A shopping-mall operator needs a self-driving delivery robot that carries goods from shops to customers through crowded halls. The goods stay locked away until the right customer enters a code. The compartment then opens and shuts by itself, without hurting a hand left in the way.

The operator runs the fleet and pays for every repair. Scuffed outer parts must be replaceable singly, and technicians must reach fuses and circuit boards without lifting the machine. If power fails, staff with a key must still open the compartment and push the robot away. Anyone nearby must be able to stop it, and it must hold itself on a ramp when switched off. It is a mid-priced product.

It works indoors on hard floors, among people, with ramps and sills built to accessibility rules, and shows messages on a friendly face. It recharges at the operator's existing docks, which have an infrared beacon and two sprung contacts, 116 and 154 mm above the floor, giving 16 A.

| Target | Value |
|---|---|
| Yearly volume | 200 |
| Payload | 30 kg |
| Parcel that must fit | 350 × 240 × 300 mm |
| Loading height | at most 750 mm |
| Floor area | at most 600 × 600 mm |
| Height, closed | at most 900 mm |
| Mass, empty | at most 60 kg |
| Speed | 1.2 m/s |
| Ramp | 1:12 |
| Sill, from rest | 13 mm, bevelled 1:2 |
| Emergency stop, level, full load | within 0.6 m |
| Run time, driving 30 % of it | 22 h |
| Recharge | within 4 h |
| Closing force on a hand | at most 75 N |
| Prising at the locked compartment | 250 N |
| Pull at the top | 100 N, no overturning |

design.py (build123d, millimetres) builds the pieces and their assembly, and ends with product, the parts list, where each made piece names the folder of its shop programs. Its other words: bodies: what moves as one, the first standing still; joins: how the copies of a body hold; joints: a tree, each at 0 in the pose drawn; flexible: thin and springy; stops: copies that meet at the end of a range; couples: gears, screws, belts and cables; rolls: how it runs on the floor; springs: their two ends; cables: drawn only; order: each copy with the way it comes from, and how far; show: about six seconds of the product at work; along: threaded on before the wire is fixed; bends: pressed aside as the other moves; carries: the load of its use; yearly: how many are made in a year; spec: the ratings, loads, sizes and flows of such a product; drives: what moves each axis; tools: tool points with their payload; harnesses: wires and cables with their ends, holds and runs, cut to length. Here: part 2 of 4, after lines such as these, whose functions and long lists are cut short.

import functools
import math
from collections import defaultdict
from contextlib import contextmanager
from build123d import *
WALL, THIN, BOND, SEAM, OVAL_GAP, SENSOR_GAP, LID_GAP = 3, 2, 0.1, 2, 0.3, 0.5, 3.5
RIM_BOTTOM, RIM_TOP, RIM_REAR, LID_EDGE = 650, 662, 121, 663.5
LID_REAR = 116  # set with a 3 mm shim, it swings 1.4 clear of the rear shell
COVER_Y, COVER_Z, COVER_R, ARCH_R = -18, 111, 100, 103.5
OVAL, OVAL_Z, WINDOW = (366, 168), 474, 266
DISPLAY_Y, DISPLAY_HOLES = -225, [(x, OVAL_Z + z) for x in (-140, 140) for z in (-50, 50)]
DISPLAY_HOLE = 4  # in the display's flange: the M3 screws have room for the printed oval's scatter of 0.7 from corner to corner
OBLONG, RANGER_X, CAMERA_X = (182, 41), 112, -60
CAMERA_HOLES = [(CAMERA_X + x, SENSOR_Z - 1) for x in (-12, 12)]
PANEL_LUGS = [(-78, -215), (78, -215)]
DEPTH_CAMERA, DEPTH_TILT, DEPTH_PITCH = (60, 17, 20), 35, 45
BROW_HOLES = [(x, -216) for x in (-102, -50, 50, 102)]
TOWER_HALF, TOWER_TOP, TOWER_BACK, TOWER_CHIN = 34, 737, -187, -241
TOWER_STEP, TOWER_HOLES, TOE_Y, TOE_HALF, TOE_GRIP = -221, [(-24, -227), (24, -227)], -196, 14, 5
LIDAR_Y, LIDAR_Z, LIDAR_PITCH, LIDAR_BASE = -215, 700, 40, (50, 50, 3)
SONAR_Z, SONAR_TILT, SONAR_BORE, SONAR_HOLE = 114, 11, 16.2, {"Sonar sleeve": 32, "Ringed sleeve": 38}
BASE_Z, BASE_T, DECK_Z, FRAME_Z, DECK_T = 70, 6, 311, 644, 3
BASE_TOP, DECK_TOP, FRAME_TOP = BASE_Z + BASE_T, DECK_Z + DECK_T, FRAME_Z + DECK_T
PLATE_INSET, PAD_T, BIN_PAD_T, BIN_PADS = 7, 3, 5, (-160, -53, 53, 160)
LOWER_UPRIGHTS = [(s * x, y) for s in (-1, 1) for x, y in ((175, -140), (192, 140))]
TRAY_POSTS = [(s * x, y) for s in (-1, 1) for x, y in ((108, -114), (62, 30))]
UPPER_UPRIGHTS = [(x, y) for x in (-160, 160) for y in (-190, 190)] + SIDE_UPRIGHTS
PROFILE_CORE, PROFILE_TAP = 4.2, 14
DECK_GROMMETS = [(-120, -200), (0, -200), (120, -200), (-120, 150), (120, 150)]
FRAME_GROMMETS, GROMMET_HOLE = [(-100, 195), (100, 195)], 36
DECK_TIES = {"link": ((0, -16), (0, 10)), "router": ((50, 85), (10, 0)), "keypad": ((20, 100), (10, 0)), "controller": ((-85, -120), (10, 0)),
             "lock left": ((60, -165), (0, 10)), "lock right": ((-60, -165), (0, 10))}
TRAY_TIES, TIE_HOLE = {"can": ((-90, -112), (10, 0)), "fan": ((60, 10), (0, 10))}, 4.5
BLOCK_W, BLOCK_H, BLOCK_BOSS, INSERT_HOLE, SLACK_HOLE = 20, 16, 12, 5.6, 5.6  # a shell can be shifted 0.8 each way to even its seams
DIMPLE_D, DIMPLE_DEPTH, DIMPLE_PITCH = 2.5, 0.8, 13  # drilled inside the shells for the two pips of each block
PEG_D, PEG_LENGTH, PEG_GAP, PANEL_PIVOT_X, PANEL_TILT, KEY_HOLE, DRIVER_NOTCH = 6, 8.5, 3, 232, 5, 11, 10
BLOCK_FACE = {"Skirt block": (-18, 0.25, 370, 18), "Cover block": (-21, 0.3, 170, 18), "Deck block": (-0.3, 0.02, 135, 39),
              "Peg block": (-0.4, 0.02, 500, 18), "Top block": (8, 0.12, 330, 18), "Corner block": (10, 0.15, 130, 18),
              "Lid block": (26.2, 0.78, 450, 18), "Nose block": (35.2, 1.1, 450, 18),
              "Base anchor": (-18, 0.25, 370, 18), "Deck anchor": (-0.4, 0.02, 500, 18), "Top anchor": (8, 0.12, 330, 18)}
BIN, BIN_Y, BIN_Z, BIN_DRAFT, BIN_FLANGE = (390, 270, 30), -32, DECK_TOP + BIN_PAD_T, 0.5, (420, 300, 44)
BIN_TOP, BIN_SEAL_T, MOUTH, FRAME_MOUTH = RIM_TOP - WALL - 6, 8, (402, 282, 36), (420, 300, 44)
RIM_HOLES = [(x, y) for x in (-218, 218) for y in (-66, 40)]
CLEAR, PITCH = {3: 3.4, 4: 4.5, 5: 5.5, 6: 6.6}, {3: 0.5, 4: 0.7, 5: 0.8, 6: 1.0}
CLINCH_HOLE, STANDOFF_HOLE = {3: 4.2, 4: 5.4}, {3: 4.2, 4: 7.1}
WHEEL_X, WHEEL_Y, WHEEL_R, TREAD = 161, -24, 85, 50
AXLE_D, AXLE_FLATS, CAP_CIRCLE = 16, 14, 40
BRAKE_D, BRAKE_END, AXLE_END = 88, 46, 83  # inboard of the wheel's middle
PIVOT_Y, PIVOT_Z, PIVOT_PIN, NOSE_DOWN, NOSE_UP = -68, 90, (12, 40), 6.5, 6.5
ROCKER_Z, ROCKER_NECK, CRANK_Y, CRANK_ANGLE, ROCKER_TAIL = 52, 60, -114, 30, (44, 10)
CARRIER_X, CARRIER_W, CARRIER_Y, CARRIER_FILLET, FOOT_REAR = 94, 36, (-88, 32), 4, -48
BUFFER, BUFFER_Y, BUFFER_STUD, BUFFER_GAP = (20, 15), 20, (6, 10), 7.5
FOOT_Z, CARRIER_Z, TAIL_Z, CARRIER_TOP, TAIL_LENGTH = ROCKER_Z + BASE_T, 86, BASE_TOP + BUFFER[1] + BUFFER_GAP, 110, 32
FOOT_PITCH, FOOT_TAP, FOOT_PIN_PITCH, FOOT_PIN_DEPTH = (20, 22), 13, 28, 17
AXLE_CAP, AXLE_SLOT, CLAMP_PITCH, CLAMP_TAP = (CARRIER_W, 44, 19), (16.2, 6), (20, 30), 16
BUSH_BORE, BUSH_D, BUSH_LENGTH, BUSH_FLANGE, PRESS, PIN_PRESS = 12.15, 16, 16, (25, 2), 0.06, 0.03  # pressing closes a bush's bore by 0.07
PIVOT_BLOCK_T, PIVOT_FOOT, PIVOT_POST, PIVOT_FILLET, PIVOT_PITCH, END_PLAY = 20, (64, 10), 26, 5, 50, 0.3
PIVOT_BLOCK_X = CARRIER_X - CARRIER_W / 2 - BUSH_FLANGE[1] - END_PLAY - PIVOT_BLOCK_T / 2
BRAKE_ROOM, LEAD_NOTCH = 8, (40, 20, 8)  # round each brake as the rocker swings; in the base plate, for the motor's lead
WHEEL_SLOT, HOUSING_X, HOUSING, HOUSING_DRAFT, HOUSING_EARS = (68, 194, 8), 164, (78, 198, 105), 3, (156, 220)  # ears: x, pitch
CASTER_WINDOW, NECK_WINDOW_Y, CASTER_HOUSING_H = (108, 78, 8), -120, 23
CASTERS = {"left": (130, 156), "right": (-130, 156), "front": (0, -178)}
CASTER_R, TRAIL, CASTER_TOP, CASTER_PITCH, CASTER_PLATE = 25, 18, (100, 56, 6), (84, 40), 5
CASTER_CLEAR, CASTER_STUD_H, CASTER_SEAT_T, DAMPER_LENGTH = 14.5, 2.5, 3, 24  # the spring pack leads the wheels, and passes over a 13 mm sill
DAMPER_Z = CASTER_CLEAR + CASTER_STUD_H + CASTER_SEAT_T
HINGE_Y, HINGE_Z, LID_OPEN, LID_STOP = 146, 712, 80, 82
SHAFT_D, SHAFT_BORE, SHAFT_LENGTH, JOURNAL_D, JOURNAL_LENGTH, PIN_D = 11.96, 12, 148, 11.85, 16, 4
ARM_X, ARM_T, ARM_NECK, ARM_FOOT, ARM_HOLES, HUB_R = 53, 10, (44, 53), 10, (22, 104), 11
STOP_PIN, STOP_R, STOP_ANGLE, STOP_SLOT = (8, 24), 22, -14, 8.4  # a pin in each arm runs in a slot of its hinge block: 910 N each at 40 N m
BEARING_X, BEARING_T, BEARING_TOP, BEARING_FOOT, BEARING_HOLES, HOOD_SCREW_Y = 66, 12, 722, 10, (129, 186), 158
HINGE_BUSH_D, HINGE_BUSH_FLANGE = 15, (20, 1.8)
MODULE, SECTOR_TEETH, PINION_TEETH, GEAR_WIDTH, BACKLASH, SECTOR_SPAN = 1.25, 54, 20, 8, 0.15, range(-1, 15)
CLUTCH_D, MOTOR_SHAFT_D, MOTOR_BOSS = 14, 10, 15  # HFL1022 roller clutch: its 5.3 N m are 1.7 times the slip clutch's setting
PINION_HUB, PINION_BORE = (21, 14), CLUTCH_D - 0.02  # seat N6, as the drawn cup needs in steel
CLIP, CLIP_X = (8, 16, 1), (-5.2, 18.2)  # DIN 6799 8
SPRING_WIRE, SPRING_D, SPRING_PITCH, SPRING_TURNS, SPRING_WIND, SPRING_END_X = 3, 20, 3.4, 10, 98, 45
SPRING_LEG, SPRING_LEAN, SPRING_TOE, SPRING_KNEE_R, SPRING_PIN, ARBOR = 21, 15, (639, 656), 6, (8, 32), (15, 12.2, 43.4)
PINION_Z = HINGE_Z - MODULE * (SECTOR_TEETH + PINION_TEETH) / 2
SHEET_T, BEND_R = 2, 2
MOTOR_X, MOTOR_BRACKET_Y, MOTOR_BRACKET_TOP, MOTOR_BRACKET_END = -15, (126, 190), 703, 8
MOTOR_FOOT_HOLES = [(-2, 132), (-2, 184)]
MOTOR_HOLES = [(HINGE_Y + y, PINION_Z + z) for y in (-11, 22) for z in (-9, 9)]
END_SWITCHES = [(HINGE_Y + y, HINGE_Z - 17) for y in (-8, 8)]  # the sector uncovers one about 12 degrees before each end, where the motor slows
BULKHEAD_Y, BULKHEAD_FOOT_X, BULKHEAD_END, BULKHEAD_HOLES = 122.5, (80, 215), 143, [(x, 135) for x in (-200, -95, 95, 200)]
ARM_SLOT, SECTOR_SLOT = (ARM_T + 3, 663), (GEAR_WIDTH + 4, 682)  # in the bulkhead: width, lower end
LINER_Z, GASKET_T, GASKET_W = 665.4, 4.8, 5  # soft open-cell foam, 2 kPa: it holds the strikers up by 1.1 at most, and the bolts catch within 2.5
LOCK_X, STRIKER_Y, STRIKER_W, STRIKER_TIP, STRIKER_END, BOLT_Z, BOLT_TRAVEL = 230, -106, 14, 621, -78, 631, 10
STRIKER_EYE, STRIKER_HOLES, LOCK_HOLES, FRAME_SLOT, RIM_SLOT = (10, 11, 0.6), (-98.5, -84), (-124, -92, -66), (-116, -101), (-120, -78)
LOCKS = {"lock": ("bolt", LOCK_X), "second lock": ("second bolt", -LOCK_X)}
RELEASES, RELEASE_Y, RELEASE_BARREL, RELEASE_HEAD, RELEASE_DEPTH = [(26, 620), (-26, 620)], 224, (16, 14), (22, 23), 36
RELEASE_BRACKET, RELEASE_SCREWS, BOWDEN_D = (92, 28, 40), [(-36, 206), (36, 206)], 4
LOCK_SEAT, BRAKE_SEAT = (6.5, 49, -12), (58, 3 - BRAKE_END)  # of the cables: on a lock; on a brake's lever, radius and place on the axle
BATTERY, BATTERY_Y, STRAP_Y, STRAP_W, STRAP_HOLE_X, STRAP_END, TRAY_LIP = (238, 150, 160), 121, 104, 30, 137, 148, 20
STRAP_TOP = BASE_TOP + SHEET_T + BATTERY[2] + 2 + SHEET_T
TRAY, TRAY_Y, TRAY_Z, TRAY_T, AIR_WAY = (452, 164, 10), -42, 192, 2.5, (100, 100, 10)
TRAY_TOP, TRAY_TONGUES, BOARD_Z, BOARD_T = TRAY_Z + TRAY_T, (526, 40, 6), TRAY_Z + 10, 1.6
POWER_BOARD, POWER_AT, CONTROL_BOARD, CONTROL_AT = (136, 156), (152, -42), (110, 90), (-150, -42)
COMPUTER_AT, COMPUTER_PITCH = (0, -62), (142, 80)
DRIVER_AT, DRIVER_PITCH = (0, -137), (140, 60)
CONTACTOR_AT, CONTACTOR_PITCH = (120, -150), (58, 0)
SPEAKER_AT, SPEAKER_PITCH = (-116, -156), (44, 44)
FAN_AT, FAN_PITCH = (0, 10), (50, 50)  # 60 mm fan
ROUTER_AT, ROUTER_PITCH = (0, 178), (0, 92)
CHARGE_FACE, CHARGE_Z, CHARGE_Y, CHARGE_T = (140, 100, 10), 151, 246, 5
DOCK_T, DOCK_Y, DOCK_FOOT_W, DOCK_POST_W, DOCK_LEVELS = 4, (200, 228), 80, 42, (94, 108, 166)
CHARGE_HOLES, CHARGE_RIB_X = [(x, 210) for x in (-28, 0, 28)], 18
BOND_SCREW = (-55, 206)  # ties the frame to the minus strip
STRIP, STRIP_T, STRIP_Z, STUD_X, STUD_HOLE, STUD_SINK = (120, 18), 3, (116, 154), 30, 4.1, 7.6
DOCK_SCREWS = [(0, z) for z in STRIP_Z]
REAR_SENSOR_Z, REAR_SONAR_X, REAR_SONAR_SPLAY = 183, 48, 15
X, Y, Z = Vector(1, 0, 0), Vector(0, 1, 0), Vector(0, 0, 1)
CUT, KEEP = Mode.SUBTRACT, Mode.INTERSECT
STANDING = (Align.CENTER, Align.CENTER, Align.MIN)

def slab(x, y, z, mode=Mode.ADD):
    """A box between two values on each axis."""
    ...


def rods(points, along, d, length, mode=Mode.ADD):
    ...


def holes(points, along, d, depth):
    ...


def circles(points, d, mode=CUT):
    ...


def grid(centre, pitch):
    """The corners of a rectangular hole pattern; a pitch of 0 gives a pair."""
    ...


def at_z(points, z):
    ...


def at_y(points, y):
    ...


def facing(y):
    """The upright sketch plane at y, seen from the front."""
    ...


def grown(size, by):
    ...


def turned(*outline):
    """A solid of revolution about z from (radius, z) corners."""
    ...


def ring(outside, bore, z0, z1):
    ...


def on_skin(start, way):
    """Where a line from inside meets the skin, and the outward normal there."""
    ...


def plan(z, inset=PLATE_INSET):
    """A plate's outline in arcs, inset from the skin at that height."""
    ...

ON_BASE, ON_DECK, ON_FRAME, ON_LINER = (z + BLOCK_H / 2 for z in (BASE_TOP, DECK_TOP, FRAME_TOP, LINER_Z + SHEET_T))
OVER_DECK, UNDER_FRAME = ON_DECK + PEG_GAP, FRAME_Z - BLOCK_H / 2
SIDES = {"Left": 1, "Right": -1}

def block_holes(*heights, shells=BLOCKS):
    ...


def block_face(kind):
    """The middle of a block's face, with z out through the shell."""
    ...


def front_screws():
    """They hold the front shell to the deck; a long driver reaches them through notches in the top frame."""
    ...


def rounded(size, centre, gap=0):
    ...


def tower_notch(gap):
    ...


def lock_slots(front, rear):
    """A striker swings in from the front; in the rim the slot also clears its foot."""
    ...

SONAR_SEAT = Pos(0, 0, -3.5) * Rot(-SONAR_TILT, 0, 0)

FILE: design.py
def sonar_sleeve(name, sag, *face):
    """sag: how far the skirt falls away under the flange; face: corners from the rim inward, as (distance from the rim, height over the skin)."""
    r, back = SONAR_HOLE[name] / 2 - 0.25, -WALL - sag
    with BuildPart() as part:
        add(turned((0, -14), (12.5, -14), (12.5, back - 2), (r + 3, back - 2), (r + 3, back), (r, back),
                   *[(r - inward, z) for inward, z in face], (10.5, -3.5), (0, -3.5)))
        with Locations(SONAR_SEAT):  # the bore is level, so that the beam clears the floor
            Cylinder(SONAR_BORE / 2, 40, mode=CUT)
    return part.part


def make_sonar_sleeve():
    return sonar_sleeve("Sonar sleeve", 0.7, (0, -0.2), (1.2, -0.2))


def make_ringed_sleeve():
    return sonar_sleeve("Ringed sleeve", 0.95, (0, -0.2), (1.2, 0.8), (4, 0.8))


def cap_screws():
    return [(CAP_CIRCLE * math.cos(a), CAP_CIRCLE * math.sin(a)) for a in map(math.radians, (90, 210, 330))]


def make_hub_cap():
    with BuildPart() as part:
        with BuildSketch(Plane.XZ):
            with BuildLine():
                Polyline((62, 31), (0, 31), (0, 33), (62, 33))
                ThreePointArc((62, 33), (73, 31.3), (81, 27.5))
                Polyline((81, 27.5), (81, 26), (78, 26))  # a blunt rim
                ThreePointArc((78, 26), (71, 29.6), (62, 31))
            make_face()
        revolve(axis=Axis.Z)
        rods(at_z(cap_screws(), 22), Z, 13, 10)
        holes(at_z(cap_screws(), 22), Z, CLEAR[4], 12)
        holes(at_z(cap_screws(), 25), Z, 9, 12)
    return part.part


def fixing_block(kind):
    lean, crown, radius, reach = BLOCK_FACE[kind]
    half, deep = BLOCK_H / 2, reach + BLOCK_BOSS
    shift = half * math.tan(math.radians(lean))
    anchor = kind.endswith("anchor")
    with BuildPart() as part:
        with BuildSketch(Plane(Pos(radius, 0, 0) * Rot(0, 0, -20) * Pos(-radius, 0, 0) * Rot(90, 0, 0))):
            with BuildLine():
                arc = ThreePointArc((crown - shift, -half), (0, 0), (crown + shift, half))
                Polyline(arc @ 1, (deep, half), (deep, -half), arc @ 0)
            make_face()
        revolve(axis=Axis((radius, 0, 0), Z), revolution_arc=40)
        with BuildPart(mode=KEEP):  # a pad, a web and a boss
            extrude(rounded((2 * reach, 11 if anchor else 4, 1), (0, 0)), BLOCK_H, both=True)
            rods([(reach, 0, -BLOCK_H)], Z, BLOCK_BOSS, 2 * BLOCK_H)
            Box(2 * WALL, BLOCK_W, 2 * BLOCK_H, rotation=(0, lean, 0))
        with Locations(block_face(kind)):
            if anchor:
                Cylinder(INSERT_HOLE / 2, 2 * 9.5, mode=CUT)
            else:
                with GridLocations(0, DIMPLE_PITCH, 1, 2):
                    Cylinder(DIMPLE_D / 2 - 0.15, 2 * DIMPLE_DEPTH - 0.2)
        if kind == "Peg block":
            r = PEG_D / 2
            with Locations((reach, 0, -half)):
                add(turned((0, -PEG_LENGTH), (r - 1, -PEG_LENGTH), (r, 1.5 - PEG_LENGTH), (r, 0), (0, 0)))
        else:
            holes([(reach, 0, -half)], Z, INSERT_HOLE, BLOCK_H)
    return part.part


def make_skirt_block():
    return fixing_block("Skirt block")


def make_cover_block():
    return fixing_block("Cover block")


def make_deck_block():
    return fixing_block("Deck block")


def make_peg_block():
    return fixing_block("Peg block")


def make_top_block():
    return fixing_block("Top block")


def make_corner_block():
    return fixing_block("Corner block")


def make_lid_block():
    return fixing_block("Lid block")


def make_nose_block():
    return fixing_block("Nose block")


def make_base_anchor():
    return fixing_block("Base anchor")


def make_deck_anchor():
    return fixing_block("Deck anchor")


def make_top_anchor():
    return fixing_block("Top anchor")


def make_caster_housing():
    """Closes the window in which the front caster rises, and carries the wheel driver"""
    front = CASTERS["front"][1] - CASTER_WINDOW[1] / 2
    room, centre = (CASTER_WINDOW[0], NECK_WINDOW_Y - front, CASTER_WINDOW[2]), (0, (front + NECK_WINDOW_Y) / 2)
    with BuildPart() as part:
        with BuildSketch():
            add(rounded(room, centre, THIN))
            with Locations(*grid(DRIVER_AT, (0, DRIVER_PITCH[1]))):
                SlotCenterToCenter(DRIVER_PITCH[0], 11)
            with Locations(*grid(DRIVER_AT, (DRIVER_PITCH[0], 0))):
                Rectangle(WALL, DRIVER_PITCH[1])
            circles(grid(DRIVER_AT, DRIVER_PITCH), CLEAR[4])
        extrude(amount=CASTER_HOUSING_H)
        extrude(rounded(room, centre), CASTER_HOUSING_H - THIN, mode=CUT)
    return part.part


REAR_SONARS = [Pos(s * REAR_SONAR_X, CHARGE_Y - 1, REAR_SENSOR_Z) * Rot(0, 0, -s * REAR_SONAR_SPLAY) * Rot(-90, 0, 0) for s in (-1, 1)]


def make_charge_insulator():
    """Carries the charging strips, the dock's beacon receiver and two sonars for reversing"""
    seat, back, (_, low, top) = DOCK_Y[1], CHARGE_Y - CHARGE_T, DOCK_LEVELS
    with BuildPart() as part:
        extrude(facing(CHARGE_Y) * rounded(CHARGE_FACE, (0, CHARGE_Z)), CHARGE_T)
        for x in (-CHARGE_RIB_X, CHARGE_RIB_X):  # ribs that bear on the bracket
            slab((x - WALL / 2, x + WALL / 2), (seat, back), (low, top))
        with BuildSketch(Plane.XY.offset(sum(STRIP_Z) / 2)):  # a shelf between the strips backs their ends
            Polygon((-STRIP[0] / 2, back), (-DOCK_POST_W / 2, seat), (DOCK_POST_W / 2, seat), (STRIP[0] / 2, back), align=None)
        extrude(amount=WALL / 2, both=True)
        rods(at_y(DOCK_SCREWS, seat), Y, BLOCK_BOSS, back - seat)
        holes(at_y(DOCK_SCREWS, seat), Y, INSERT_HOLE, 9.5)
        rods(at_y(grid((0, REAR_SENSOR_Z), (2 * REAR_SONAR_X - 3, 0)), CHARGE_Y), -Y, 24, 12)
        with Locations(*REAR_SONARS):
            Cylinder(SONAR_BORE / 2, 40, mode=CUT)
        holes([(0, CHARGE_Y, REAR_SENSOR_Z)], -Y, 12.4, CHARGE_T)
        with BuildSketch(facing(CHARGE_Y)):
            with Locations(*[(0, z) for z in STRIP_Z]):
                SlotOverall(*grown(STRIP, 0.3))
        extrude(amount=2, mode=CUT)
        holes([(x, CHARGE_Y, z) for x in (-STUD_X, STUD_X) for z in STRIP_Z], -Y, CLEAR[4], CHARGE_T)
    return part.part


# ================================================================ plates and brackets
PIVOT_SCREWS = grid((0, PIVOT_Y), (2 * PIVOT_BLOCK_X, PIVOT_PITCH))
BUFFERS = grid((0, BUFFER_Y), (2 * CARRIER_X, 0))[::-1]
HOUSING_SCREWS = grid((0, WHEEL_Y), (2 * HOUSING_EARS[0], HOUSING_EARS[1]))
STRAP_HOLES = grid((0, STRAP_Y), (2 * STRAP_HOLE_X, 0))


def board_holes(size, centre=(0, 0)):
    return grid(centre, (size[0] - 10, size[1] - 10)) + grid(centre, (0, size[1] - 10))


def base_taps():
    """Tapped holes of the base plate, by thread."""
    return {6: BUFFERS + PIVOT_SCREWS,
            5: [*STRAP_HOLES, *CHARGE_HOLES, *grid(CASTERS["left"], CASTER_PITCH), *grid(CASTERS["right"], CASTER_PITCH)],
            4: [*block_holes(ON_BASE), BOND_SCREW, *grid(DRIVER_AT, DRIVER_PITCH), *grid(CONTACTOR_AT, CONTACTOR_PITCH),
                *grid(FAN_AT, FAN_PITCH), *grid(SPEAKER_AT, SPEAKER_PITCH), *HOUSING_SCREWS]}


def make_base_plate():
    with BuildPart() as part:
        with BuildSketch():
            add(plan(BASE_Z))
            for side in (-1, 1):  # room for wheel, brake, carrier and the motor's lead
                add(rounded(WHEEL_SLOT, (side * HOUSING_X, WHEEL_Y)), mode=CUT)
                add(rounded((40, BRAKE_D + 2 * BRAKE_ROOM, 3), (side * (WHEEL_X - BRAKE_END + 20), WHEEL_Y), 3), mode=CUT)
                add(rounded((70, 107, 3), (side * (CARRIER_X + 14), -45.5)), mode=CUT)
                add(rounded(LEAD_NOTCH, (side * (WHEEL_X - AXLE_END), WHEEL_Y)), mode=CUT)
            with Locations((0, 0), (0, -CASTER_R)):  # open to the front, where the swivelling fork rises
                add(rounded(CASTER_WINDOW, CASTERS["front"]), mode=CUT)
            add(rounded((ROCKER_NECK + 8, 60, 10), (0, NECK_WINDOW_Y - 30)), mode=CUT)
            for centre, lengths in ((FAN_AT, (30, 48, 54, 48, 30)), (SPEAKER_AT, (26, 36, 26))):
                for k, length in enumerate(lengths):
                    with Locations((centre[0], centre[1] + 10 * (k - len(lengths) // 2))):
                        SlotOverall(length, 5.5, mode=CUT)
            circles(LOWER_UPRIGHTS + TRAY_POSTS, CLEAR[5])
            for d, points in base_taps().items():
                circles(points, d)
        extrude(amount=BASE_T)
    return part.part


def make_bin_deck():
    with BuildPart() as part:
        with BuildSketch():
            add(plan(DECK_Z))
            circles(LOWER_UPRIGHTS + UPPER_UPRIGHTS, CLEAR[5])
            circles(DECK_GROMMETS, GROMMET_HOLE)
            circles([p for tie in DECK_TIES.values() for p in grid(*tie)], TIE_HOLE)
            circles(block_holes(ON_DECK, shells=["Rear shell"]), SLACK_HOLE)
            with Locations(*block_holes(OVER_DECK)):
                SlotCenterToCenter(1.5, CLEAR[PEG_D], rotation=90, mode=CUT)
            circles(grid(ROUTER_AT, ROUTER_PITCH) + front_screws(), CLINCH_HOLE[4])
        extrude(amount=DECK_T)
    return part.part


BEARING_SCREWS = [(x, y) for x in (-BEARING_X, BEARING_X) for y in BEARING_HOLES]
LOCK_SCREWS = [(x, y) for _, x in LOCKS.values() for y in LOCK_HOLES]


def make_top_frame():
    with BuildPart() as part:
        with BuildSketch():
            add(plan(FRAME_TOP, WALL + 1.5))
            add(rounded(FRAME_MOUTH, (0, BIN_Y)), mode=CUT)
            add(lock_slots(*FRAME_SLOT), mode=CUT)
            add(rounded((60, 24, 8), (0, TOE_Y - 12)), mode=CUT)
            circles(UPPER_UPRIGHTS, CLEAR[5])
            circles(FRAME_GROMMETS, GROMMET_HOLE)
            circles(block_holes(ON_FRAME, UNDER_FRAME), SLACK_HOLE)
            circles(front_screws(), DRIVER_NOTCH)
            circles(LOCK_SCREWS + RELEASE_SCREWS, CLEAR[4])
            circles(PANEL_LUGS, CLEAR[3])
            toe = spring_plan()[1]
            circles([(toe.Z, HINGE_Y + toe.X - 0.5)], SPRING_WIRE + 1)  # the counterbalance's leg bears on its rear edge
            circles(BROW_HOLES, CLINCH_HOLE[3])
            circles(BEARING_SCREWS + MOTOR_FOOT_HOLES + BULKHEAD_HOLES, CLINCH_HOLE[4])
            circles(RIM_HOLES, STANDOFF_HOLE[4])
        extrude(amount=DECK_T)
    return part.part


BOARD_STANDOFFS = board_holes(POWER_BOARD, POWER_AT) + board_holes(CONTROL_BOARD, CONTROL_AT)


def make_electronics_tray():
    with BuildPart() as part:
        with BuildSketch():
            add(rounded(TRAY, (0, TRAY_Y)))
            add(rounded(TRAY_TONGUES, (0, COVER_Y)))  # they take a knock on the wheel covers
            add(rounded(AIR_WAY, (0, -30)), mode=CUT)  # the fan's air passes under the computer
            circles([p for tie in TRAY_TIES.values() for p in grid(*tie)], TIE_HOLE)
            circles(TRAY_POSTS, CLEAR[5])
            circles(grid(COMPUTER_AT, COMPUTER_PITCH), CLINCH_HOLE[4])
            circles(BOARD_STANDOFFS, STANDOFF_HOLE[3])
        extrude(amount=TRAY_T)
    return part.part


ARM_SCREWS = [(x, y) for x in (-ARM_X, ARM_X) for y in ARM_HOLES]
STRIKER_SCREWS = [(x, y) for _, x in LOCKS.values() for y in STRIKER_HOLES]


def make_lid_liner():
    with BuildPart() as part:
        with BuildSketch():
            add(plan(LINER_Z + SHEET_T, 5))
            with Locations((0, LID_REAR + 100)):
                Rectangle(600, 200, mode=CUT)
            add(tower_notch(7), mode=CUT)
            circles(block_holes(ON_LINER), SLACK_HOLE)
            circles(ARM_SCREWS, CLEAR[4])
            circles(STRIKER_SCREWS, CLINCH_HOLE[3])
        extrude(amount=SHEET_T)
    return part.part


def mouth_seal(width, thick):
    with BuildPart() as part:
        with BuildSketch():
            RectangleRounded(*grown(MOUTH, 0.5 + width))
            RectangleRounded(*grown(MOUTH, 0.5), mode=CUT)
        extrude(amount=thick)
    return part.part


def make_lid_gasket():
    return mouth_seal(GASKET_W, GASKET_T)


def make_bin_seal():
    return mouth_seal(10, BIN_SEAL_T)


def pad(length, width, thick=PAD_T):
    with BuildPart() as part:
        with BuildSketch():
            RectangleRounded(length, width, 4)
        extrude(amount=thick)
    return part.part


def make_bin_pad():
    return pad(40, 200, BIN_PAD_T)


def make_rocker_pad():
    return pad(20, 16)


def make_battery_pad():
    return pad(200, STRAP_W - 2)


def folded(*middle, thick=SHEET_T, radius=BEND_R):
    """The edge of a bent sheet, from the corners of its middle line."""
    with BuildSketch() as sketch:
        with BuildLine():
            FilletPolyline(*middle, radius=radius + thick / 2)
        trace(line_width=thick)
    return sketch.sketch


HALF_T = SHEET_T / 2
TRAY_FOLD = [(s * (BATTERY[1] / 2 + 0.5 + HALF_T), z) for s, z in ((-1, TRAY_LIP), (-1, HALF_T), (1, HALF_T), (1, TRAY_LIP))]
STRAP_LEG, STRAP_RISE = BATTERY[0] / 2 + 0.5 + HALF_T, STRAP_TOP - BASE_TOP - SHEET_T - HALF_T
STRAP_FOLD = [(-STRAP_END, HALF_T), (-STRAP_LEG, HALF_T), (-STRAP_LEG, STRAP_RISE), (STRAP_LEG, STRAP_RISE),
              (STRAP_LEG, HALF_T), (STRAP_END, HALF_T)]
MOTOR_FOLD = [(MOTOR_X + HALF_T, MOTOR_BRACKET_TOP), (MOTOR_X + HALF_T, FRAME_TOP + HALF_T), (MOTOR_BRACKET_END, FRAME_TOP + HALF_T)]
BULKHEAD_FOLD = [(BULKHEAD_Y + HALF_T, RIM_TOP), (BULKHEAD_Y + HALF_T, FRAME_TOP + HALF_T), (BULKHEAD_END, FRAME_TOP + HALF_T)]
DOCK_FOLD = [(DOCK_Y[1] - DOCK_T / 2, DOCK_LEVELS[2]), (DOCK_Y[1] - DOCK_T / 2, BASE_TOP + DOCK_T / 2), (DOCK_Y[0], BASE_TOP + DOCK_T / 2)]
RELEASE_FOLD = [(RELEASE_Y - HALF_T, FRAME_Z - RELEASE_BRACKET[2]), (RELEASE_Y - HALF_T, FRAME_Z - HALF_T),
                (RELEASE_Y - RELEASE_BRACKET[1], FRAME_Z - HALF_T)]
STRIKER_FOLD = [(STRIKER_Y + HALF_T, STRIKER_TIP), (STRIKER_Y + HALF_T, LINER_Z - HALF_T), (STRIKER_END, LINER_Z - HALF_T)]


def tray_ears():
    with BuildSketch() as sketch:
        add(rounded((2 * STRAP_END, STRAP_W, 3), (0, STRAP_Y - BATTERY_Y)))
        circles([(x, y - BATTERY_Y) for x, y in STRAP_HOLES], CLEAR[5])
    return sketch.sketch


def make_battery_tray():
    with BuildPart() as part:
        extrude(Plane.YZ * folded(*TRAY_FOLD), BATTERY[0] / 2, both=True)
        extrude(tray_ears(), SHEET_T)
    return part.part


def make_battery_strap():
    with BuildPart() as part:
        extrude(Plane.XZ * folded(*STRAP_FOLD), STRAP_W / 2, both=True)
        holes([(x, 0, 0) for x, _ in STRAP_HOLES], Z, CLEAR[6], SHEET_T)
    return part.part


def motor_plate_openings():
    with BuildSketch() as sketch:
        circles([(HINGE_Y, PINION_Z)], MOTOR_BOSS, Mode.ADD)
        circles(MOTOR_HOLES, CLEAR[3], Mode.ADD)
        circles(END_SWITCHES, CLEAR[5], Mode.ADD)
    return sketch.sketch


def make_motor_bracket():
    with BuildPart() as part:
        extrude(facing(MOTOR_BRACKET_Y[0]) * folded(*MOTOR_FOLD), MOTOR_BRACKET_Y[1] - MOTOR_BRACKET_Y[0], dir=Y)
        extrude(Plane.YZ * motor_plate_openings(), 50, both=True, mode=CUT)
        holes(at_z(MOTOR_FOOT_HOLES, FRAME_TOP), Z, CLEAR[4], SHEET_T)
    return part.part

def bulkhead_outline():
    """Closes the rear shell's arch behind the open lid, with slots for the arms and the sector."""
    low, edge = FRAME_TOP + SHEET_T + BEND_R, []
    for z in (low + 4, 672, 688, 701, 712, 721, 726):
        p, normal = on_skin((0, BULKHEAD_Y + SHEET_T, z), X)
        p -= normal * (WALL + 1.5)
        edge.append((round(p.X, 1), round(p.Z, 1)))
    with BuildSketch() as sketch:
        with BuildLine():
            for k in (0, 2, 4):
                ThreePointArc(*edge[k:k + 3])
            Polyline(edge[-1], (0, edge[-1][1]), (0, low), (edge[0][0], low), edge[0])
        make_face()
        mirror(about=Plane.YZ)
        for x, (wide, end) in ((-ARM_X, ARM_SLOT), (0, SECTOR_SLOT), (ARM_X, ARM_SLOT)):
            add(rounded((wide, 100, 1), (x, end + 50)), mode=CUT)
    return sketch.sketch


def make_bulkhead():
    inner, outer = BULKHEAD_FOOT_X
    with BuildPart() as part:
        extrude(facing(BULKHEAD_Y) * bulkhead_outline(), SHEET_T, dir=Y)
        for x in (inner, -outer):
            extrude(Plane.YZ.offset(x) * folded(*BULKHEAD_FOLD), outer - inner, dir=X)
        holes(at_z(BULKHEAD_HOLES, FRAME_TOP), Z, CLEAR[4], SHEET_T)
    return part.part


def dock_outline(low):
    """From the front: wide at its foot, and narrow where it passes between the live studs."""
    half = [*zip((DOCK_FOOT_W / 2, DOCK_FOOT_W / 2, DOCK_POST_W / 2, DOCK_POST_W / 2), (low, *DOCK_LEVELS))]
    with BuildSketch() as sketch:
        Polygon(*half, *[(-x, z) for x, z in half[::-1]], align=None)
        fillet([v for v in sketch.vertices() if v.Y > low + 1], 4)
        circles(DOCK_SCREWS, CLEAR[4])
    return sketch.sketch


def make_dock_bracket():
    with BuildPart() as part:
        extrude(Plane.YZ * folded(*DOCK_FOLD, thick=DOCK_T, radius=DOCK_T), DOCK_FOOT_W, both=True)
        extrude(Plane.XZ * dock_outline(BASE_Z), CHARGE_Y, dir=Y, mode=KEEP)
        holes(at_z(CHARGE_HOLES, BASE_TOP), Z, CLEAR[5], DOCK_T)
    return part.part


def release_holes():
    """Their flats keep the cylinders from turning."""
    d, flats = grown(RELEASE_BARREL, 0.15)
    with BuildSketch() as sketch:
        with Locations(*RELEASES):
            Circle(d / 2)
            with GridLocations(flats + d, 0, 2, 1):
                Rectangle(d, d, mode=CUT)
    return sketch.sketch


def make_release_bracket():
    with BuildPart() as part:
        extrude(Plane.YZ * folded(*RELEASE_FOLD), RELEASE_BRACKET[0] / 2, both=True)
        extrude(facing(RELEASE_Y) * release_holes(), SHEET_T, dir=-Y, mode=CUT)
        holes(at_z(RELEASE_SCREWS, FRAME_Z), -Z, CLINCH_HOLE[4], SHEET_T)
    return part.part


def striker_eye():
    return rounded(STRIKER_EYE, (0, BOLT_Z))


def make_striker():
    with BuildPart() as part:
        extrude(Plane.YZ * folded(*STRIKER_FOLD), STRIKER_W / 2, both=True)
        extrude(facing(STRIKER_Y) * striker_eye(), -SHEET_T, mode=CUT)
        holes([(0, y, LINER_Z) for y in STRIKER_HOLES], -Z, CLEAR[3], SHEET_T)
    return part.part


def make_charging_strip():
    with BuildPart() as part:
        with BuildSketch():
            SlotOverall(*STRIP)
            circles(grid((0, 0), (2 * STUD_X, 0)), STUD_HOLE)
        extrude(amount=STRIP_T)
        chamfer(part.edges().group_by(Axis.Z)[0].filter_by(lambda e: e.is_closed), (STUD_SINK - STUD_HOLE) / 2)
    return part.part


def profile_section():
    """20 x 20 aluminium profile, slot 6."""
    with BuildSketch() as sketch:
        RectangleRounded(20, 20, 1.5)
        with PolarLocations(0, 4):
            Polygon((4.2, -2.8), (7, -5.6), (8.2, -5.6), (8.2, -3), (11, -3), (11, 3), (8.2, 3), (8.2, 5.6), (7, 5.6), (4.2, 2.8),
                    align=None, mode=CUT)
        Circle(PROFILE_CORE / 2, mode=CUT)
    return sketch.sketch


def upright(length):
    with BuildPart() as part:
        extrude(profile_section(), length)
        holes([(0, 0, 0)], Z, 5, PROFILE_TAP)
        holes([(0, 0, length)], -Z, 5, PROFILE_TAP)
    return part.part


def make_lower_upright():
    return upright(DECK_Z - BASE_TOP)


def make_upper_upright():
    return upright(FRAME_Z - DECK_TOP)


def make_tray_post():
    return upright(TRAY_Z - BASE_TOP)


def bare_board(size):
    with BuildPart() as part:
        with BuildSketch():
            Rectangle(*size)
            circles(board_holes(size), 3.2)
        extrude(amount=BOARD_T)
    return part.part


def make_power_board():
    return bare_board(POWER_BOARD)


def make_control_board():
    return bare_board(CONTROL_BOARD)


# ================================================================ rocker
CLAMP_HOLES, FOOT_Y = grid((0, 0), CLAMP_PITCH), (CARRIER_Y[0] + FOOT_REAR) / 2
CRANK_RUN = (BASE_Z - ROCKER_Z) / math.tan(math.radians(CRANK_ANGLE))


def foot_screws(*across):
    return [p for x in across for p in grid((x, FOOT_Y), FOOT_PITCH)]


def foot_pins(*across):
    return [p for x in across for p in grid((x, FOOT_Y), (0, FOOT_PIN_PITCH))]


def rocker_outline(stretch=0):
    """A beam under the carriers, a neck to the caster's pad and two tails for the stops; the flat is longer by stretch."""
    (tail_x, tail_y), caster = ROCKER_TAIL, (0, CASTERS["front"][1] - stretch)
    neck, inner, outer = ROCKER_NECK / 2, CARRIER_X - CARRIER_W / 2 - 4, CARRIER_X + CARRIER_W / 2
    half = [(neck, caster[1]), (neck, CRANK_Y + 6), (outer, CARRIER_Y[0]), (outer, FOOT_REAR), (inner, FOOT_REAR),
            (tail_x + 8, tail_y), (tail_x - 8, tail_y), (neck + 4, WHEEL_Y)]
    with BuildSketch() as sketch:
        Polygon(*half, *[(-x, y) for x, y in half[::-1]], align=None)
        add(rounded(CASTER_TOP, caster))
        fillet([v for v in sketch.vertices() if v.Y > CRANK_Y or abs(abs(v.X) - neck) < 0.1], 4)
        circles(foot_screws(-CARRIER_X, CARRIER_X), CLEAR[6])
    return sketch.sketch


def make_rocker_plate():
    low, high = ROCKER_Z + BASE_T / 2, BASE_Z + BASE_T / 2
    with BuildPart() as part:
        edge = folded((50, low), (CRANK_Y, low), (CRANK_Y - CRANK_RUN, high), (-220, high), thick=BASE_T, radius=BASE_T)
        extrude(Plane.YZ * edge, WHEEL_X, both=True)
        extrude(rocker_outline(), CARRIER_TOP, dir=Z, mode=KEEP)
        holes(at_z(foot_pins(-CARRIER_X, CARRIER_X), ROCKER_Z), Z, PIN_D, BASE_T)
        holes(at_z(grid(CASTERS["front"], CASTER_PITCH), BASE_Z), Z, 5, BASE_T)
    return part.part


def carrier_outline():
    """From the side, before its underside is stepped."""
    front, rear = CARRIER_Y
    with BuildSketch() as sketch:
        Polygon((front, FOOT_Z), (rear, FOOT_Z), (rear, CARRIER_TOP), (front, CARRIER_TOP), align=None)
        fillet(sketch.vertices().group_by(Axis.Y)[-1], CARRIER_FILLET)
    return sketch.sketch


def axle_cap_outline():
    return rounded((*AXLE_CAP[:2], 4), (0, 0))


def make_wheel_carrier():
    """Its foot stands on the rocker plate; the motor drops out downward once the cap is off."""
    wide, rear = (-CARRIER_W, CARRIER_W), CARRIER_Y[1]
    with BuildPart() as part:
        extrude(Plane.YZ * carrier_outline(), CARRIER_W / 2, both=True)
        holes([(-CARRIER_W, PIVOT_Y, PIVOT_Z)], X, BUSH_D, 2 * CARRIER_W)
        chamfer(part.edges().filter_by(GeomType.CIRCLE).filter_by(lambda e: e.is_closed), 0.5)
        slab(wide, (FOOT_REAR, rear), (FOOT_Z, CARRIER_Z), CUT)
        slab(wide, (rear - TAIL_LENGTH, rear), (FOOT_Z, TAIL_Z), CUT)
        slab(wide, (WHEEL_Y - AXLE_SLOT[0] / 2, WHEEL_Y + AXLE_SLOT[0] / 2), (FOOT_Z, CARRIER_Z + AXLE_SLOT[1]), CUT)
        for points, depth in ((at_z(grid((0, WHEEL_Y), CLAMP_PITCH), CARRIER_Z), CLAMP_TAP), (at_z(foot_screws(0), FOOT_Z), FOOT_TAP)):
            holes(points, Z, 6, depth)
            holes(points, Z, 5, depth + 4)
        holes(at_z(foot_pins(0), FOOT_Z), Z, PIN_D, FOOT_PIN_DEPTH)
    return part.part


def make_axle_cap():
    with BuildPart() as part:
        extrude(axle_cap_outline(), -AXLE_CAP[2])
        Box(AXLE_CAP[0], AXLE_SLOT[0], 2 * AXLE_SLOT[1], mode=CUT)
        holes(at_z(CLAMP_HOLES, 0), -Z, CLEAR[6], AXLE_CAP[2])
    return part.part


def pedestal(foot, post, levels, radius):
    """A bearing block from the side, about its bore: the spans of its foot and post, and the heights of sole, foot and top."""
    (a, b), (c, d), (low, step, top) = foot, post, levels
    with BuildSketch() as sketch:
        Polygon((a, low), (b, low), (b, step), (d, step), (d, top), (c, top), (c, step), (a, step), align=None)
        fillet(sketch.vertices().group_by(Axis.Y)[-1], radius)
        fillet(sketch.vertices().group_by(Axis.Y)[1].sort_by(Axis.X)[1:3], radius)
    return sketch.sketch


def pivot_outline():
    """About the pivot: x toward the rear, y up."""
    foot, post, low = PIVOT_FOOT[0] / 2, PIVOT_POST / 2, BASE_TOP - PIVOT_Z
    return pedestal((-foot, foot), (-post, post), (low, low + PIVOT_FOOT[1], post), PIVOT_FILLET)


def pivot_foot_holes():
    """Their mouths in the block's sole."""
    return at_y(grid((0, PIVOT_BLOCK_T / 2), (PIVOT_PITCH, 0)), BASE_TOP - PIVOT_Z)


def make_pivot_block():
    with BuildPart() as part:
        extrude(pivot_outline(), PIVOT_BLOCK_T)
        holes([(0, 0, 0)], Z, PIVOT_PIN[0] - PIN_PRESS, PIVOT_BLOCK_T)
        holes(pivot_foot_holes(), Y, CLEAR[6], PIVOT_FOOT[1])
    return part.part


def flanged_bush(bore, seat, length, flange):
    r = (seat + PRESS) / 2
    return turned((bore / 2, -length), (r - 0.5, -length), (r, 0.5 - length), (r, 0), (flange[0] / 2, 0),
                  (flange[0] / 2, flange[1]), (bore / 2, flange[1]))


def make_pivot_bush():
    return flanged_bush(BUSH_BORE, BUSH_D, BUSH_LENGTH, BUSH_FLANGE)


# ================================================================ lid hinge and drive
SECTOR_PIN, ARM_PIN = Vector(1, -1, 0).normalized(), Vector(1, 1, 0).normalized()  # the cross pins lie parallel in the shaft
STOP_AT = (X * STOP_R).rotate(Axis.Z, STOP_ANGLE)


def make_hinge_bush():
    return flanged_bush(SHAFT_BORE, HINGE_BUSH_D, BEARING_T, HINGE_BUSH_FLANGE)


def shaft_pins():
    """Cross pins of the arms and the sector, in the shaft's frame: place and direction."""
    return [(Z * x, SECTOR_PIN) for x in (-ARM_X, 0, ARM_X)]


def make_hinge_shaft():
    with BuildPart() as part:
        Cylinder(JOURNAL_D / 2, SHAFT_LENGTH)
        chamfer(part.edges().filter_by(GeomType.CIRCLE), 0.5)
        Cylinder(SHAFT_D / 2, SHAFT_LENGTH - 2 * JOURNAL_LENGTH)
        for p, way in shaft_pins():
            holes([p - way * HUB_R], way, PIN_D, 2 * HUB_R)
    return part.part


def bearing_outline():
    """About the hinge's axis: x toward the rear, y up."""
    low, top = FRAME_TOP - HINGE_Z, BEARING_TOP - HINGE_Z
    a, b = (y - HINGE_Y for y in BEARING_HOLES)
    return pedestal((a - 4, b + 4), (a + 7, b - 7), (low, low + BEARING_FOOT, top), 3)


def stop_track():
    """Middle line of the stop pin's slot: the pin is free with the lid shut, and meets the far end at LID_STOP."""
    play, spare = math.degrees((STOP_SLOT - STOP_PIN[0]) / 2 / STOP_R), 3
    with BuildLine() as line:
        CenterArc((0, 0), STOP_R, STOP_ANGLE - LID_STOP + play, LID_STOP - play + spare)
    return line.edge()


def stop_slot():
    with BuildSketch() as sketch:
        SlotArc(stop_track(), STOP_SLOT)
    return sketch.sketch


def make_hinge_block():
    with BuildPart() as part:
        extrude(bearing_outline(), BEARING_T)
        extrude(stop_slot(), BEARING_T, dir=Z, mode=CUT)
        holes([(0, 0, 0)], Z, HINGE_BUSH_D, BEARING_T)
        holes([(y - HINGE_Y, FRAME_TOP - HINGE_Z, BEARING_T / 2) for y in BEARING_HOLES], Y, CLEAR[4], BEARING_FOOT)
        for d, depth in ((3, 8), (2.5, 10)):
            holes([(HOOD_SCREW_Y - HINGE_Y, BEARING_TOP - HINGE_Z, BEARING_T / 2)], -Y, d, depth)
    return part.part


ARM_SOLE = LINER_Z + SHEET_T - HINGE_Z


def arm_outline():
    """A goose neck that passes round the front of the hinge cover; about the hinge's axis."""
    inner, outer = ARM_NECK
    toe = ARM_HOLES[0] - HINGE_Y - 8
    with BuildSketch() as sketch:
        Circle(outer)
        Polygon((6, ARM_SOLE + ARM_FOOT), (-60, ARM_SOLE + ARM_FOOT), (-60, -60), (6, -60), align=None, mode=KEEP)
        Polygon((toe, ARM_SOLE), (0, ARM_SOLE), (0, ARM_SOLE + ARM_FOOT), (toe, ARM_SOLE + ARM_FOOT), align=None)
        Circle(inner, mode=CUT)
        Rectangle(12, inner + 2, align=(Align.CENTER, Align.MAX))
        Circle(HUB_R)
        SlotCenterPoint(STOP_AT / 2, STOP_AT, 2 * STOP_PIN[0])
        fillet(sketch.vertices().sort_by_distance((-6, -inner, 0))[0], 4)
    return sketch.sketch


def make_hinge_arm():
    with BuildPart() as part:
        extrude(arm_outline(), ARM_T)
        holes([(0, 0, 0)], Z, SHAFT_BORE, ARM_T)
        holes([STOP_AT], Z, STOP_PIN[0] - PIN_PRESS, ARM_T)
        holes([Z * ARM_T / 2 - ARM_PIN * HUB_R], ARM_PIN, PIN_D, 2 * HUB_R)
        holes([(y - HINGE_Y, ARM_SOLE, ARM_T / 2) for y in ARM_HOLES], Y, 4, ARM_FOOT)
    return part.part


def spring_plan():
    """The counterbalance about the hinge's axis, z along it: the angle of its coils, and its toe, knee and the start of its coils."""
    r, down = SPRING_D / 2, (-Y).rotate(Axis.Z, SPRING_LEAN)
    heading = STOP_ANGLE + math.degrees(math.asin((r + (SPRING_WIRE + SPRING_PIN[0]) / 2) / STOP_R))  # of the leg that lies on the pin
    coiled = 360 * SPRING_TURNS + heading - 90 - SPRING_LEAN
    start = (X * r).rotate(Axis.Z, SPRING_LEAN) + Z * (SPRING_END_X - SPRING_PITCH * coiled / 360)
    knee = start + down * ((SPRING_TOE[1] - HINGE_Z - start.Y) / down.Y)
    return coiled, knee - Y * (SPRING_TOE[1] - SPRING_TOE[0]), knee, start


def make_lid_spring():
    """Its long leg stands in a hole of the top frame; the short one presses on the pin of the left hinge arm."""
    coiled, toe, knee, start = spring_plan()
    with BuildPart() as part:
        with BuildLine():
            FilletPolyline(toe, knee, start, radius=SPRING_KNEE_R)
            coils = Helix(SPRING_PITCH, SPRING_END_X - start.Z, SPRING_D / 2, Z * start.Z, mode=Mode.PRIVATE).rotate(Axis.Z, SPRING_LEAN)
            add([coils.trim(k / SPRING_TURNS, (k + 1) / SPRING_TURNS) for k in range(SPRING_TURNS)])
            Line(coils @ 1, coils @ 1 + (Y * SPRING_LEG).rotate(Axis.Z, SPRING_LEAN + coiled))
        with BuildSketch(Plane(toe, z_dir=Y)):
            Circle(SPRING_WIRE / 2)
        sweep()
    return part.part


def make_spring_arbor():
    return ring(*ARBOR[:2], 0, ARBOR[2])


def gear_outline(teeth, which):
    """Involute teeth of 20 degrees, number 0 on +x; a sector closes through the centre."""
    pitch, angle = MODULE * teeth / 2, math.radians(20)
    base, foot, tip = pitch * math.cos(angle), pitch - 1.25 * MODULE, pitch + MODULE
    start, step = max(base, foot), 2 * math.pi / teeth

    def flank(r, k, side):
        roll = math.acos(min(base / r, 1))
        half = step / 4 - BACKLASH / 2 / pitch + math.tan(angle) - angle - math.tan(roll) + roll
        return polar(r, k * step + side * half)

    def polar(r, a):
        return r * math.cos(a), r * math.sin(a)

    with BuildSketch() as sketch:
        with BuildLine():
            for k in which:
                for side in (-1, 1):
                    Line(polar(foot, (k + side / 2) * step), flank(foot, k, side))
                    if start > foot:
                        Line(flank(foot, k, side), flank(start, k, side))
                    Spline(*[flank(start + (tip - start) * i / 4, k, side) for i in range(5)])
                ThreePointArc(flank(tip, k, -1), polar(tip, k * step), flank(tip, k, 1))
            if len(which) < teeth:
                Polyline(polar(foot, (which[0] - 0.5) * step), (0, 0), polar(foot, (which[-1] + 0.5) * step))
        make_face()
    return sketch.sketch


def make_sector_gear():
    with BuildPart() as part:
        extrude(gear_outline(SECTOR_TEETH, SECTOR_SPAN), GEAR_WIDTH, dir=Z)
        Cylinder(HUB_R, GEAR_WIDTH, align=STANDING)
        holes([(0, 0, 0)], Z, SHAFT_BORE, GEAR_WIDTH)
        holes([Z * GEAR_WIDTH / 2 - SECTOR_PIN * HUB_R], SECTOR_PIN, PIN_D, 2 * HUB_R)
    return part.part


def make_pinion():
    with BuildPart() as part:
        extrude(gear_outline(PINION_TEETH, range(PINION_TEETH)), GEAR_WIDTH, dir=Z)
        rods([(0, 0, GEAR_WIDTH)], Z, *PINION_HUB)
        holes([(0, 0, 0)], Z, PINION_BORE, GEAR_WIDTH + PINION_HUB[1])
    return part.part


# ================================================================ bought units
# Pockets that take the standard plugs: width, height, depth.
POCKETS = {"USB-A": (12.5, 5.1, 12), "USB-C": (8.4, 2.6, 6.5), "RJ45": (11.9, 6.9, 13), "XT60": (13.8, 6.6, 8), "MR60": (17.4, 6.4, 8),
           "JST VH 2": (8.3, 8.9, 7), "JST GH 4": (6.6, 4.6, 3), **{f"JST XH {n}": (2.7 + 2.5 * n, 6.1, 5) for n in (2, 4, 5, 8)},
           **{f"JST PH {n}": (2.2 + 2 * n, 4.9, 4.5) for n in (2, 4, 6)}}
# Sockets of the bought units: plug, mouth, way out
PORTS = {
    "Computer": {"controller": ("USB-A", (-50, -60, 32), -Y), "depth": ("USB-A", (-25, -60, 32), -Y), "camera": ("USB-A", (-25, -60, 14), -Y),
                 "face": ("USB-C", (5, -60, 32), -Y), "lidar": ("RJ45", (40, -60, 30), -Y), "speaker": ("JST PH 2", (-50, -60, 12), -Y),
                 "supply": ("JST VH 2", (50, 60, 32), Y), "router": ("RJ45", (22, 60, 34), Y), "keypad": ("USB-A", (-6, 60, 36), Y)},
    "Wheel driver": {"supply": ("XT60", (10, -18, 31), Z), "can": ("JST XH 5", (-40, -5, 31), Z),
                     **{f"{side} phases": ("MR60", (48 * s, 36, 31), Z) for side, s in SIDES.items()},
                     **{f"{side} sensors": ("JST XH 8", (20 * s, 36, 31), Z) for side, s in SIDES.items()}},
    "Router": {"data": ("RJ45", (50, -28, 19), X), "supply": ("JST XH 2", (50, -8, 19), X)},
    "Battery": {"": ("XT60", (95, -55, BATTERY[2]), Z)},
    "Contactor": {"": ("JST PH 2", (0, 14, 48), Z)},
    "Lidar": {"": ("JST PH 6", (3, 7, 0), -Z)},
    "Depth camera": {"": ("USB-C", (0, 0, -DEPTH_CAMERA[2]), -Z)},
    "Front camera": {"": ("JST GH 4", (0, 0, -6), -Z)},
    **dict.fromkeys(("Range sensor", "Dock receiver"), {"": ("JST GH 4", (0, 0, -11), -Z)}),
    "Sonar": {"": ("JST PH 4", (0, 0, -20), -Z)},
    "Face display": {"": ("USB-C", (0, -30, -22), -Y)},
    "Keypad display": {"": ("JST GH 4", (28, 20, -7), -Z)},
    "Lock body": {"": ("JST XH 4", (0, 20, -17), -Z)},
    "Lid gearmotor": {"": ("JST PH 2", (74, 0, -14), X)},
    "Speaker": {"": ("JST PH 2", (0, 0, 26), Z)},
    "Stop button": {"": ("JST XH 4", (0, 0, -36), -Z)},
    **dict.fromkeys(("Power switch", "Release button"), {"": ("JST VH 2", (0, 0, -30), -Z)}),
}
CONTACTOR_TOP, CONTACTOR_STUDS, NUT_HEIGHT = 48, [(12, -3), (-12, -3)], 3.2
LUG_Y = CHARGE_Y - CHARGE_T - NUT_HEIGHT


def socket_plane(mouth, out):
    return Plane(mouth, x_dir=Y if out.X else X, z_dir=out)


def sockets(name):
    for plug, mouth, out in PORTS[name].values():
        with Locations(socket_plane(mouth, out).location):
            Box(*POCKETS[plug], align=(Align.CENTER, Align.CENTER, Align.MAX), mode=CUT)


def make_hub_stator():
    seat = -BRAKE_END - 1
    with BuildPart() as part:
        add(turned((0, -AXLE_END), (AXLE_D / 2, -AXLE_END), (AXLE_D / 2, seat), (8.5, seat), (8.5, -8), (20, -8), (20, -3), (38, -3), (38, -13),
                   (57, -13), (57, 13), (38, 13), (38, 3), (11, 3), (11, 8), (8.5, 8), (8.5, 17), (0, 17)))
        with PolarLocations(51, 27):  # winding slots
            Box(14, 4, 30, mode=CUT)
        for side in (-1, 1):
            slab((-9, 9), (side * AXLE_FLATS / 2, side * 10), (-AXLE_END, seat), CUT)
        holes([(0, 0, -AXLE_END)], Z, 7.5, AXLE_END - 5)  # the leads run through the axle
    return part.part


def make_hub_rotor():
    with BuildPart() as part:
        add(turned((9, -22), (66, -22), (66, 22), (0, 22), (0, 18), (17.5, 18), (17.5, 9), (22, 9), (22, 15), (62, 15), (62, 13),
                   (58, 13), (58, -13), (62, -13), (62, -18), (22, -18), (22, -9), (17.5, -9), (17.5, -18), (9, -18)))
        holes(at_z(cap_screws(), 22), -Z, 4, 6.5)
    return part.part


def make_hub_brake():
    """Magnet body, springs and armature on the axle; its disc turns with the rotor."""
    radius, middle = BRAKE_SEAT
    with BuildPart() as part:
        add(ring(BRAKE_D, 17, -BRAKE_END, -22.5))
        slab((-5, 5), (BRAKE_D / 2 - 2, radius + 4), (middle - 3, middle + 3))
    return part.part


def make_hub_bearing():
    return ring(35, 17.06, 0, 9.8)  # 6003-2RS


def make_tyre():
    with BuildPart() as part:
        with BuildSketch(Plane.XZ) as section:
            Polygon((66, -TREAD / 2), (WHEEL_R, -TREAD / 2), (WHEEL_R, TREAD / 2), (66, TREAD / 2), align=None)
            fillet(section.vertices().group_by(Axis.X)[-1], 7)
            circles([(WHEEL_R, z) for z in (-12, -4, 4, 12)], 2.5)
        revolve(axis=Axis.Z)
    return part.part


def make_rocker_buffer():
    (d, high), (stud, long) = BUFFER, BUFFER_STUD
    return turned((0, -long), (stud / 2, -long), (stud / 2, 0), (d / 2, 0), (d / 2, high), (0, high))


def make_caster_plate():
    with BuildPart() as part:
        extrude(Plane.XY.offset(BASE_Z) * rounded(CASTER_TOP, (0, 0)), -CASTER_PLATE)
        rods([(0, 0, BASE_Z)], -Z, 52, 9)  # upper race
        rods([(0, 0, BASE_Z - 9)], -Z, 12, 7)  # king pin
        holes(at_z(grid((0, 0), CASTER_PITCH), BASE_Z), -Z, CLEAR[5], CASTER_PLATE)
    return part.part


def make_caster_fork():
    low, high = DAMPER_Z - CASTER_SEAT_T, DAMPER_Z + DAMPER_LENGTH
    with BuildPart() as part:
        for x in (-29, 26):
            with BuildSketch(Plane.YZ.offset(x)) as cheek:
                Polygon((-24, 55), (-24, high), (-10, 36), (-10, CASTER_CLEAR), (0, CASTER_CLEAR), (TRAIL + 9, 18), (TRAIL + 9, 55), align=None)
                fillet(cheek.vertices().group_by(Axis.X)[-1].sort_by(Axis.Y)[0], 7)
            extrude(amount=3)
        slab((-29, 29), (-24, TRAIL + 9), (52, 55))
        slab((-29, 29), (-24, -10), (high, high + CASTER_SEAT_T))  # spring seats
        slab((-20, 20), (-24, -10), (low, DAMPER_Z))
        slab((-29, 29), (-12, -8), (low, DAMPER_Z))
        rods([(0, 0, 55)], Z, 50, 5.9)  # lower race
        holes([(0, 0, 52)], Z, 12.1, 10)
    return part.part


def make_caster_damper():
    """A blue die spring, nearly closed."""
    coils = [(r, DAMPER_Z + 4 * k + z) for k in range(6) for r, z in ((5.5, 0), (6.5, 0.4), (6.5, 3.6))]
    return turned((0, DAMPER_Z), *coils, (5.5, DAMPER_Z + DAMPER_LENGTH), (0, DAMPER_Z + DAMPER_LENGTH))


def make_caster_stud():
    with BuildPart() as part:
        with BuildSketch(Plane.XY.offset(CASTER_CLEAR)):
            RegularPolygon(4.6, 6)
        extrude(amount=CASTER_STUD_H)
    return part.part


def make_caster_axle():
    with BuildPart() as part:
        Cylinder(4, 52)
    return part.part


def make_caster_nut():
    with BuildPart() as part:
        with BuildSketch():
            RegularPolygon(6, 6)
        extrude(amount=5)
        Cylinder(3, 7, align=STANDING)
    return part.part


def make_caster_wheel():
    with BuildPart() as part:
        add(ring(2 * CASTER_R, 8.1, -11.5, 11.5))
        fillet(part.edges().filter_by(GeomType.CIRCLE).group_by(SortBy.RADIUS)[-1], 4)
        for z in (-11.5, 9.5):
            add(ring(36, 18, z, z + 2), mode=CUT)
    return part.part


def make_lid_gearmotor():
    """Shaft along z from the mounting face, x toward the rear."""
    with BuildPart() as part:
        extrude(rounded((50, 36, 4), (7, 0)), -26)
        rods([(32, 0, -14)], X, 27, 42)
        rods([(0, 0, 0)], Z, MOTOR_BOSS - 0.2, 2)
        holes([(0, 0, 2)], -Z, MOTOR_SHAFT_D + 0.07, 20)
        holes([(y - HINGE_Y, z - PINION_Z, 0) for y, z in MOTOR_HOLES], -Z, 3, 8)
        sockets("Lid gearmotor")
    return part.part


def make_gearmotor_shaft():
    with BuildPart() as part:
        rods([(0, 0, -17.9)], Z, MOTOR_SHAFT_D, 55)
        for x in CLIP_X:
            add(ring(CLIP[1], CLIP[0], x - MOTOR_X, x - MOTOR_X + CLIP[2] + 0.05), mode=CUT)
    return part.part


def make_roller_clutch():
    return ring(CLUTCH_D, MOTOR_SHAFT_D, 0, GEAR_WIDTH + PINION_HUB[1])


def make_shaft_clip():
    groove, outside, thick = CLIP
    with BuildPart() as part:
        add(ring(outside, groove, 0, thick))
        slab((0, outside), (-2.6, 2.6), (0, thick), CUT)
    return part.part


def make_end_switch():
    return turned((0, -12), (2.5, -12), (2.5, 10), (0, 10))


def make_lock_body():
    with BuildPart() as part:
        slab((-11, 11), (-23, 49), (-17, 13))
        slab((-8.5, 8.5), (-11, 4), (-12, 13), CUT)
        slab((-3.6, 3.6), (4, 26 + BOLT_TRAVEL), (-3.1, 3.1), CUT)
        slab((-5.6, 5.6), (22, 26 + BOLT_TRAVEL), (-5.1, 5.1), CUT)
        holes([(0, y - STRIKER_Y, 13) for y in LOCK_HOLES], -Z, 4, 7)
        holes([(side * LOCK_SEAT[0], *LOCK_SEAT[1:]) for side in (-1, 1)], -Y, BOWDEN_D + 0.5, 6)  # for the release cable, on either hand
        sockets("Lock body")
    return part.part


def make_lock_bolt():
    with BuildPart() as part:
        with BuildSketch(Plane.YZ):
            Polygon((-6, -3), (22, -3), (22, 3), (-1, 3), (-6, -2), align=None)
        extrude(amount=3.5, both=True)
        slab((-5.5, 5.5), (22, 26), (-5, 5))
    return part.part


def make_lidar():
    with BuildPart() as part:
        extrude(rounded(LIDAR_BASE, (0, 0)), TOWER_TOP - LIDAR_Z)
        add(turned((0, 37), (24.8, 37), (24.8, 56), (23, 57), (22.5, 70), (0, 70)))
        fillet(part.edges().sort_by(Axis.Z)[-1], 4)
        holes(at_z(grid((0, 0), (LIDAR_PITCH, 0)), 0), Z, 3, 7)
        sockets("Lidar")
    return part.part


def make_depth_camera():
    wide, high, deep = DEPTH_CAMERA
    with BuildPart() as part:
        extrude(rounded((wide, high, 3), (0, 0)), -deep)
        holes([(x, 0, 0) for x in LENS_X], -Z, 10, 1.5)
        holes([(-9, 0, 0)], -Z, 4, 1.5)  # projector
        holes(at_z(grid((0, 0), (DEPTH_PITCH, 0)), -deep), Z, 3, 7)
        sockets("Depth camera")
    return part.part


LENS_X = (-21, 7, 22)


def make_camera_lens():
    return turned((0, -1.5), (5, -1.5), (5, -0.2), (3.5, -0.2), (2.5, -1), (0, -0.6))


def make_front_camera():
    with BuildPart() as part:
        extrude(rounded((32, 16, 2), (0, 0)), -2)
        slab((-7, 7), (-7, 7), (-6, -2))
        add(turned((0, 0), (6, 0), (6, 12.5), (4, 12.5), (2.5, 11), (0, 11.5)))
        holes([(x - CAMERA_X, 0, 0) for x, _ in CAMERA_HOLES], -Z, 3.2, 2)
        sockets("Front camera")
    return part.part


def round_unit(name, *outline):
    with BuildPart() as part:
        add(turned(*outline))
        sockets(name)
    return part.part


def make_range_sensor():
    return round_unit("Range sensor", (0, -11), (6, -11), (6, 0), (11.5, 0), (11.5, 3), (10, 4), (8, 4), (6, 2), (4, 2), (3, 3), (0, 3.4))


def make_sonar():
    return round_unit("Sonar", (0, -20), (8, -20), (8, 0.8), (7.2, 1.6), (0, 1.6))


def make_face_display():
    with BuildPart() as part:
        extrude(rounded((264, 162, 4), (0, 0)), -9)
        extrude(rounded((292, 116, 4), (0, 0)), -2)
        slab((-60, 60), (-30, 40), (-30, -9))  # driver housing
        holes([(x, z - OVAL_Z, 0) for x, z in DISPLAY_HOLES], -Z, DISPLAY_HOLE, 2)
        sockets("Face display")
    return part.part


def make_keypad_display():
    with BuildPart() as part:
        extrude(rounded((112, 74, 4), (0, 0)), -1.1)
        slab((-51, 51), (-32, 32), (-7, -1.1))
        sockets("Keypad display")
    return part.part


def flanged_case(size, flange, pitch, thick=2):
    with BuildPart() as part:
        extrude(rounded((*size[:2], 4), (0, 0)), size[2])
        extrude(rounded((*flange, 3), (0, 0)), thick)
        holes(at_z(grid((0, 0), pitch), 0), Z, CLEAR[4], thick)
    return part.part


def make_computer():
    with BuildPart() as part:
        add(flanged_case((130, 120, 52), (154, 100), COMPUTER_PITCH))
        with Locations((0, 0, 52)), GridLocations(8, 0, 15, 1):  # cooling fins
            Box(4, 120, 12, mode=CUT)
        sockets("Computer")
    return part.part


def make_wheel_driver():
    with BuildPart() as part:
        add(flanged_case((128, 97, 31), (150, 80), DRIVER_PITCH))
        sockets("Wheel driver")
    return part.part
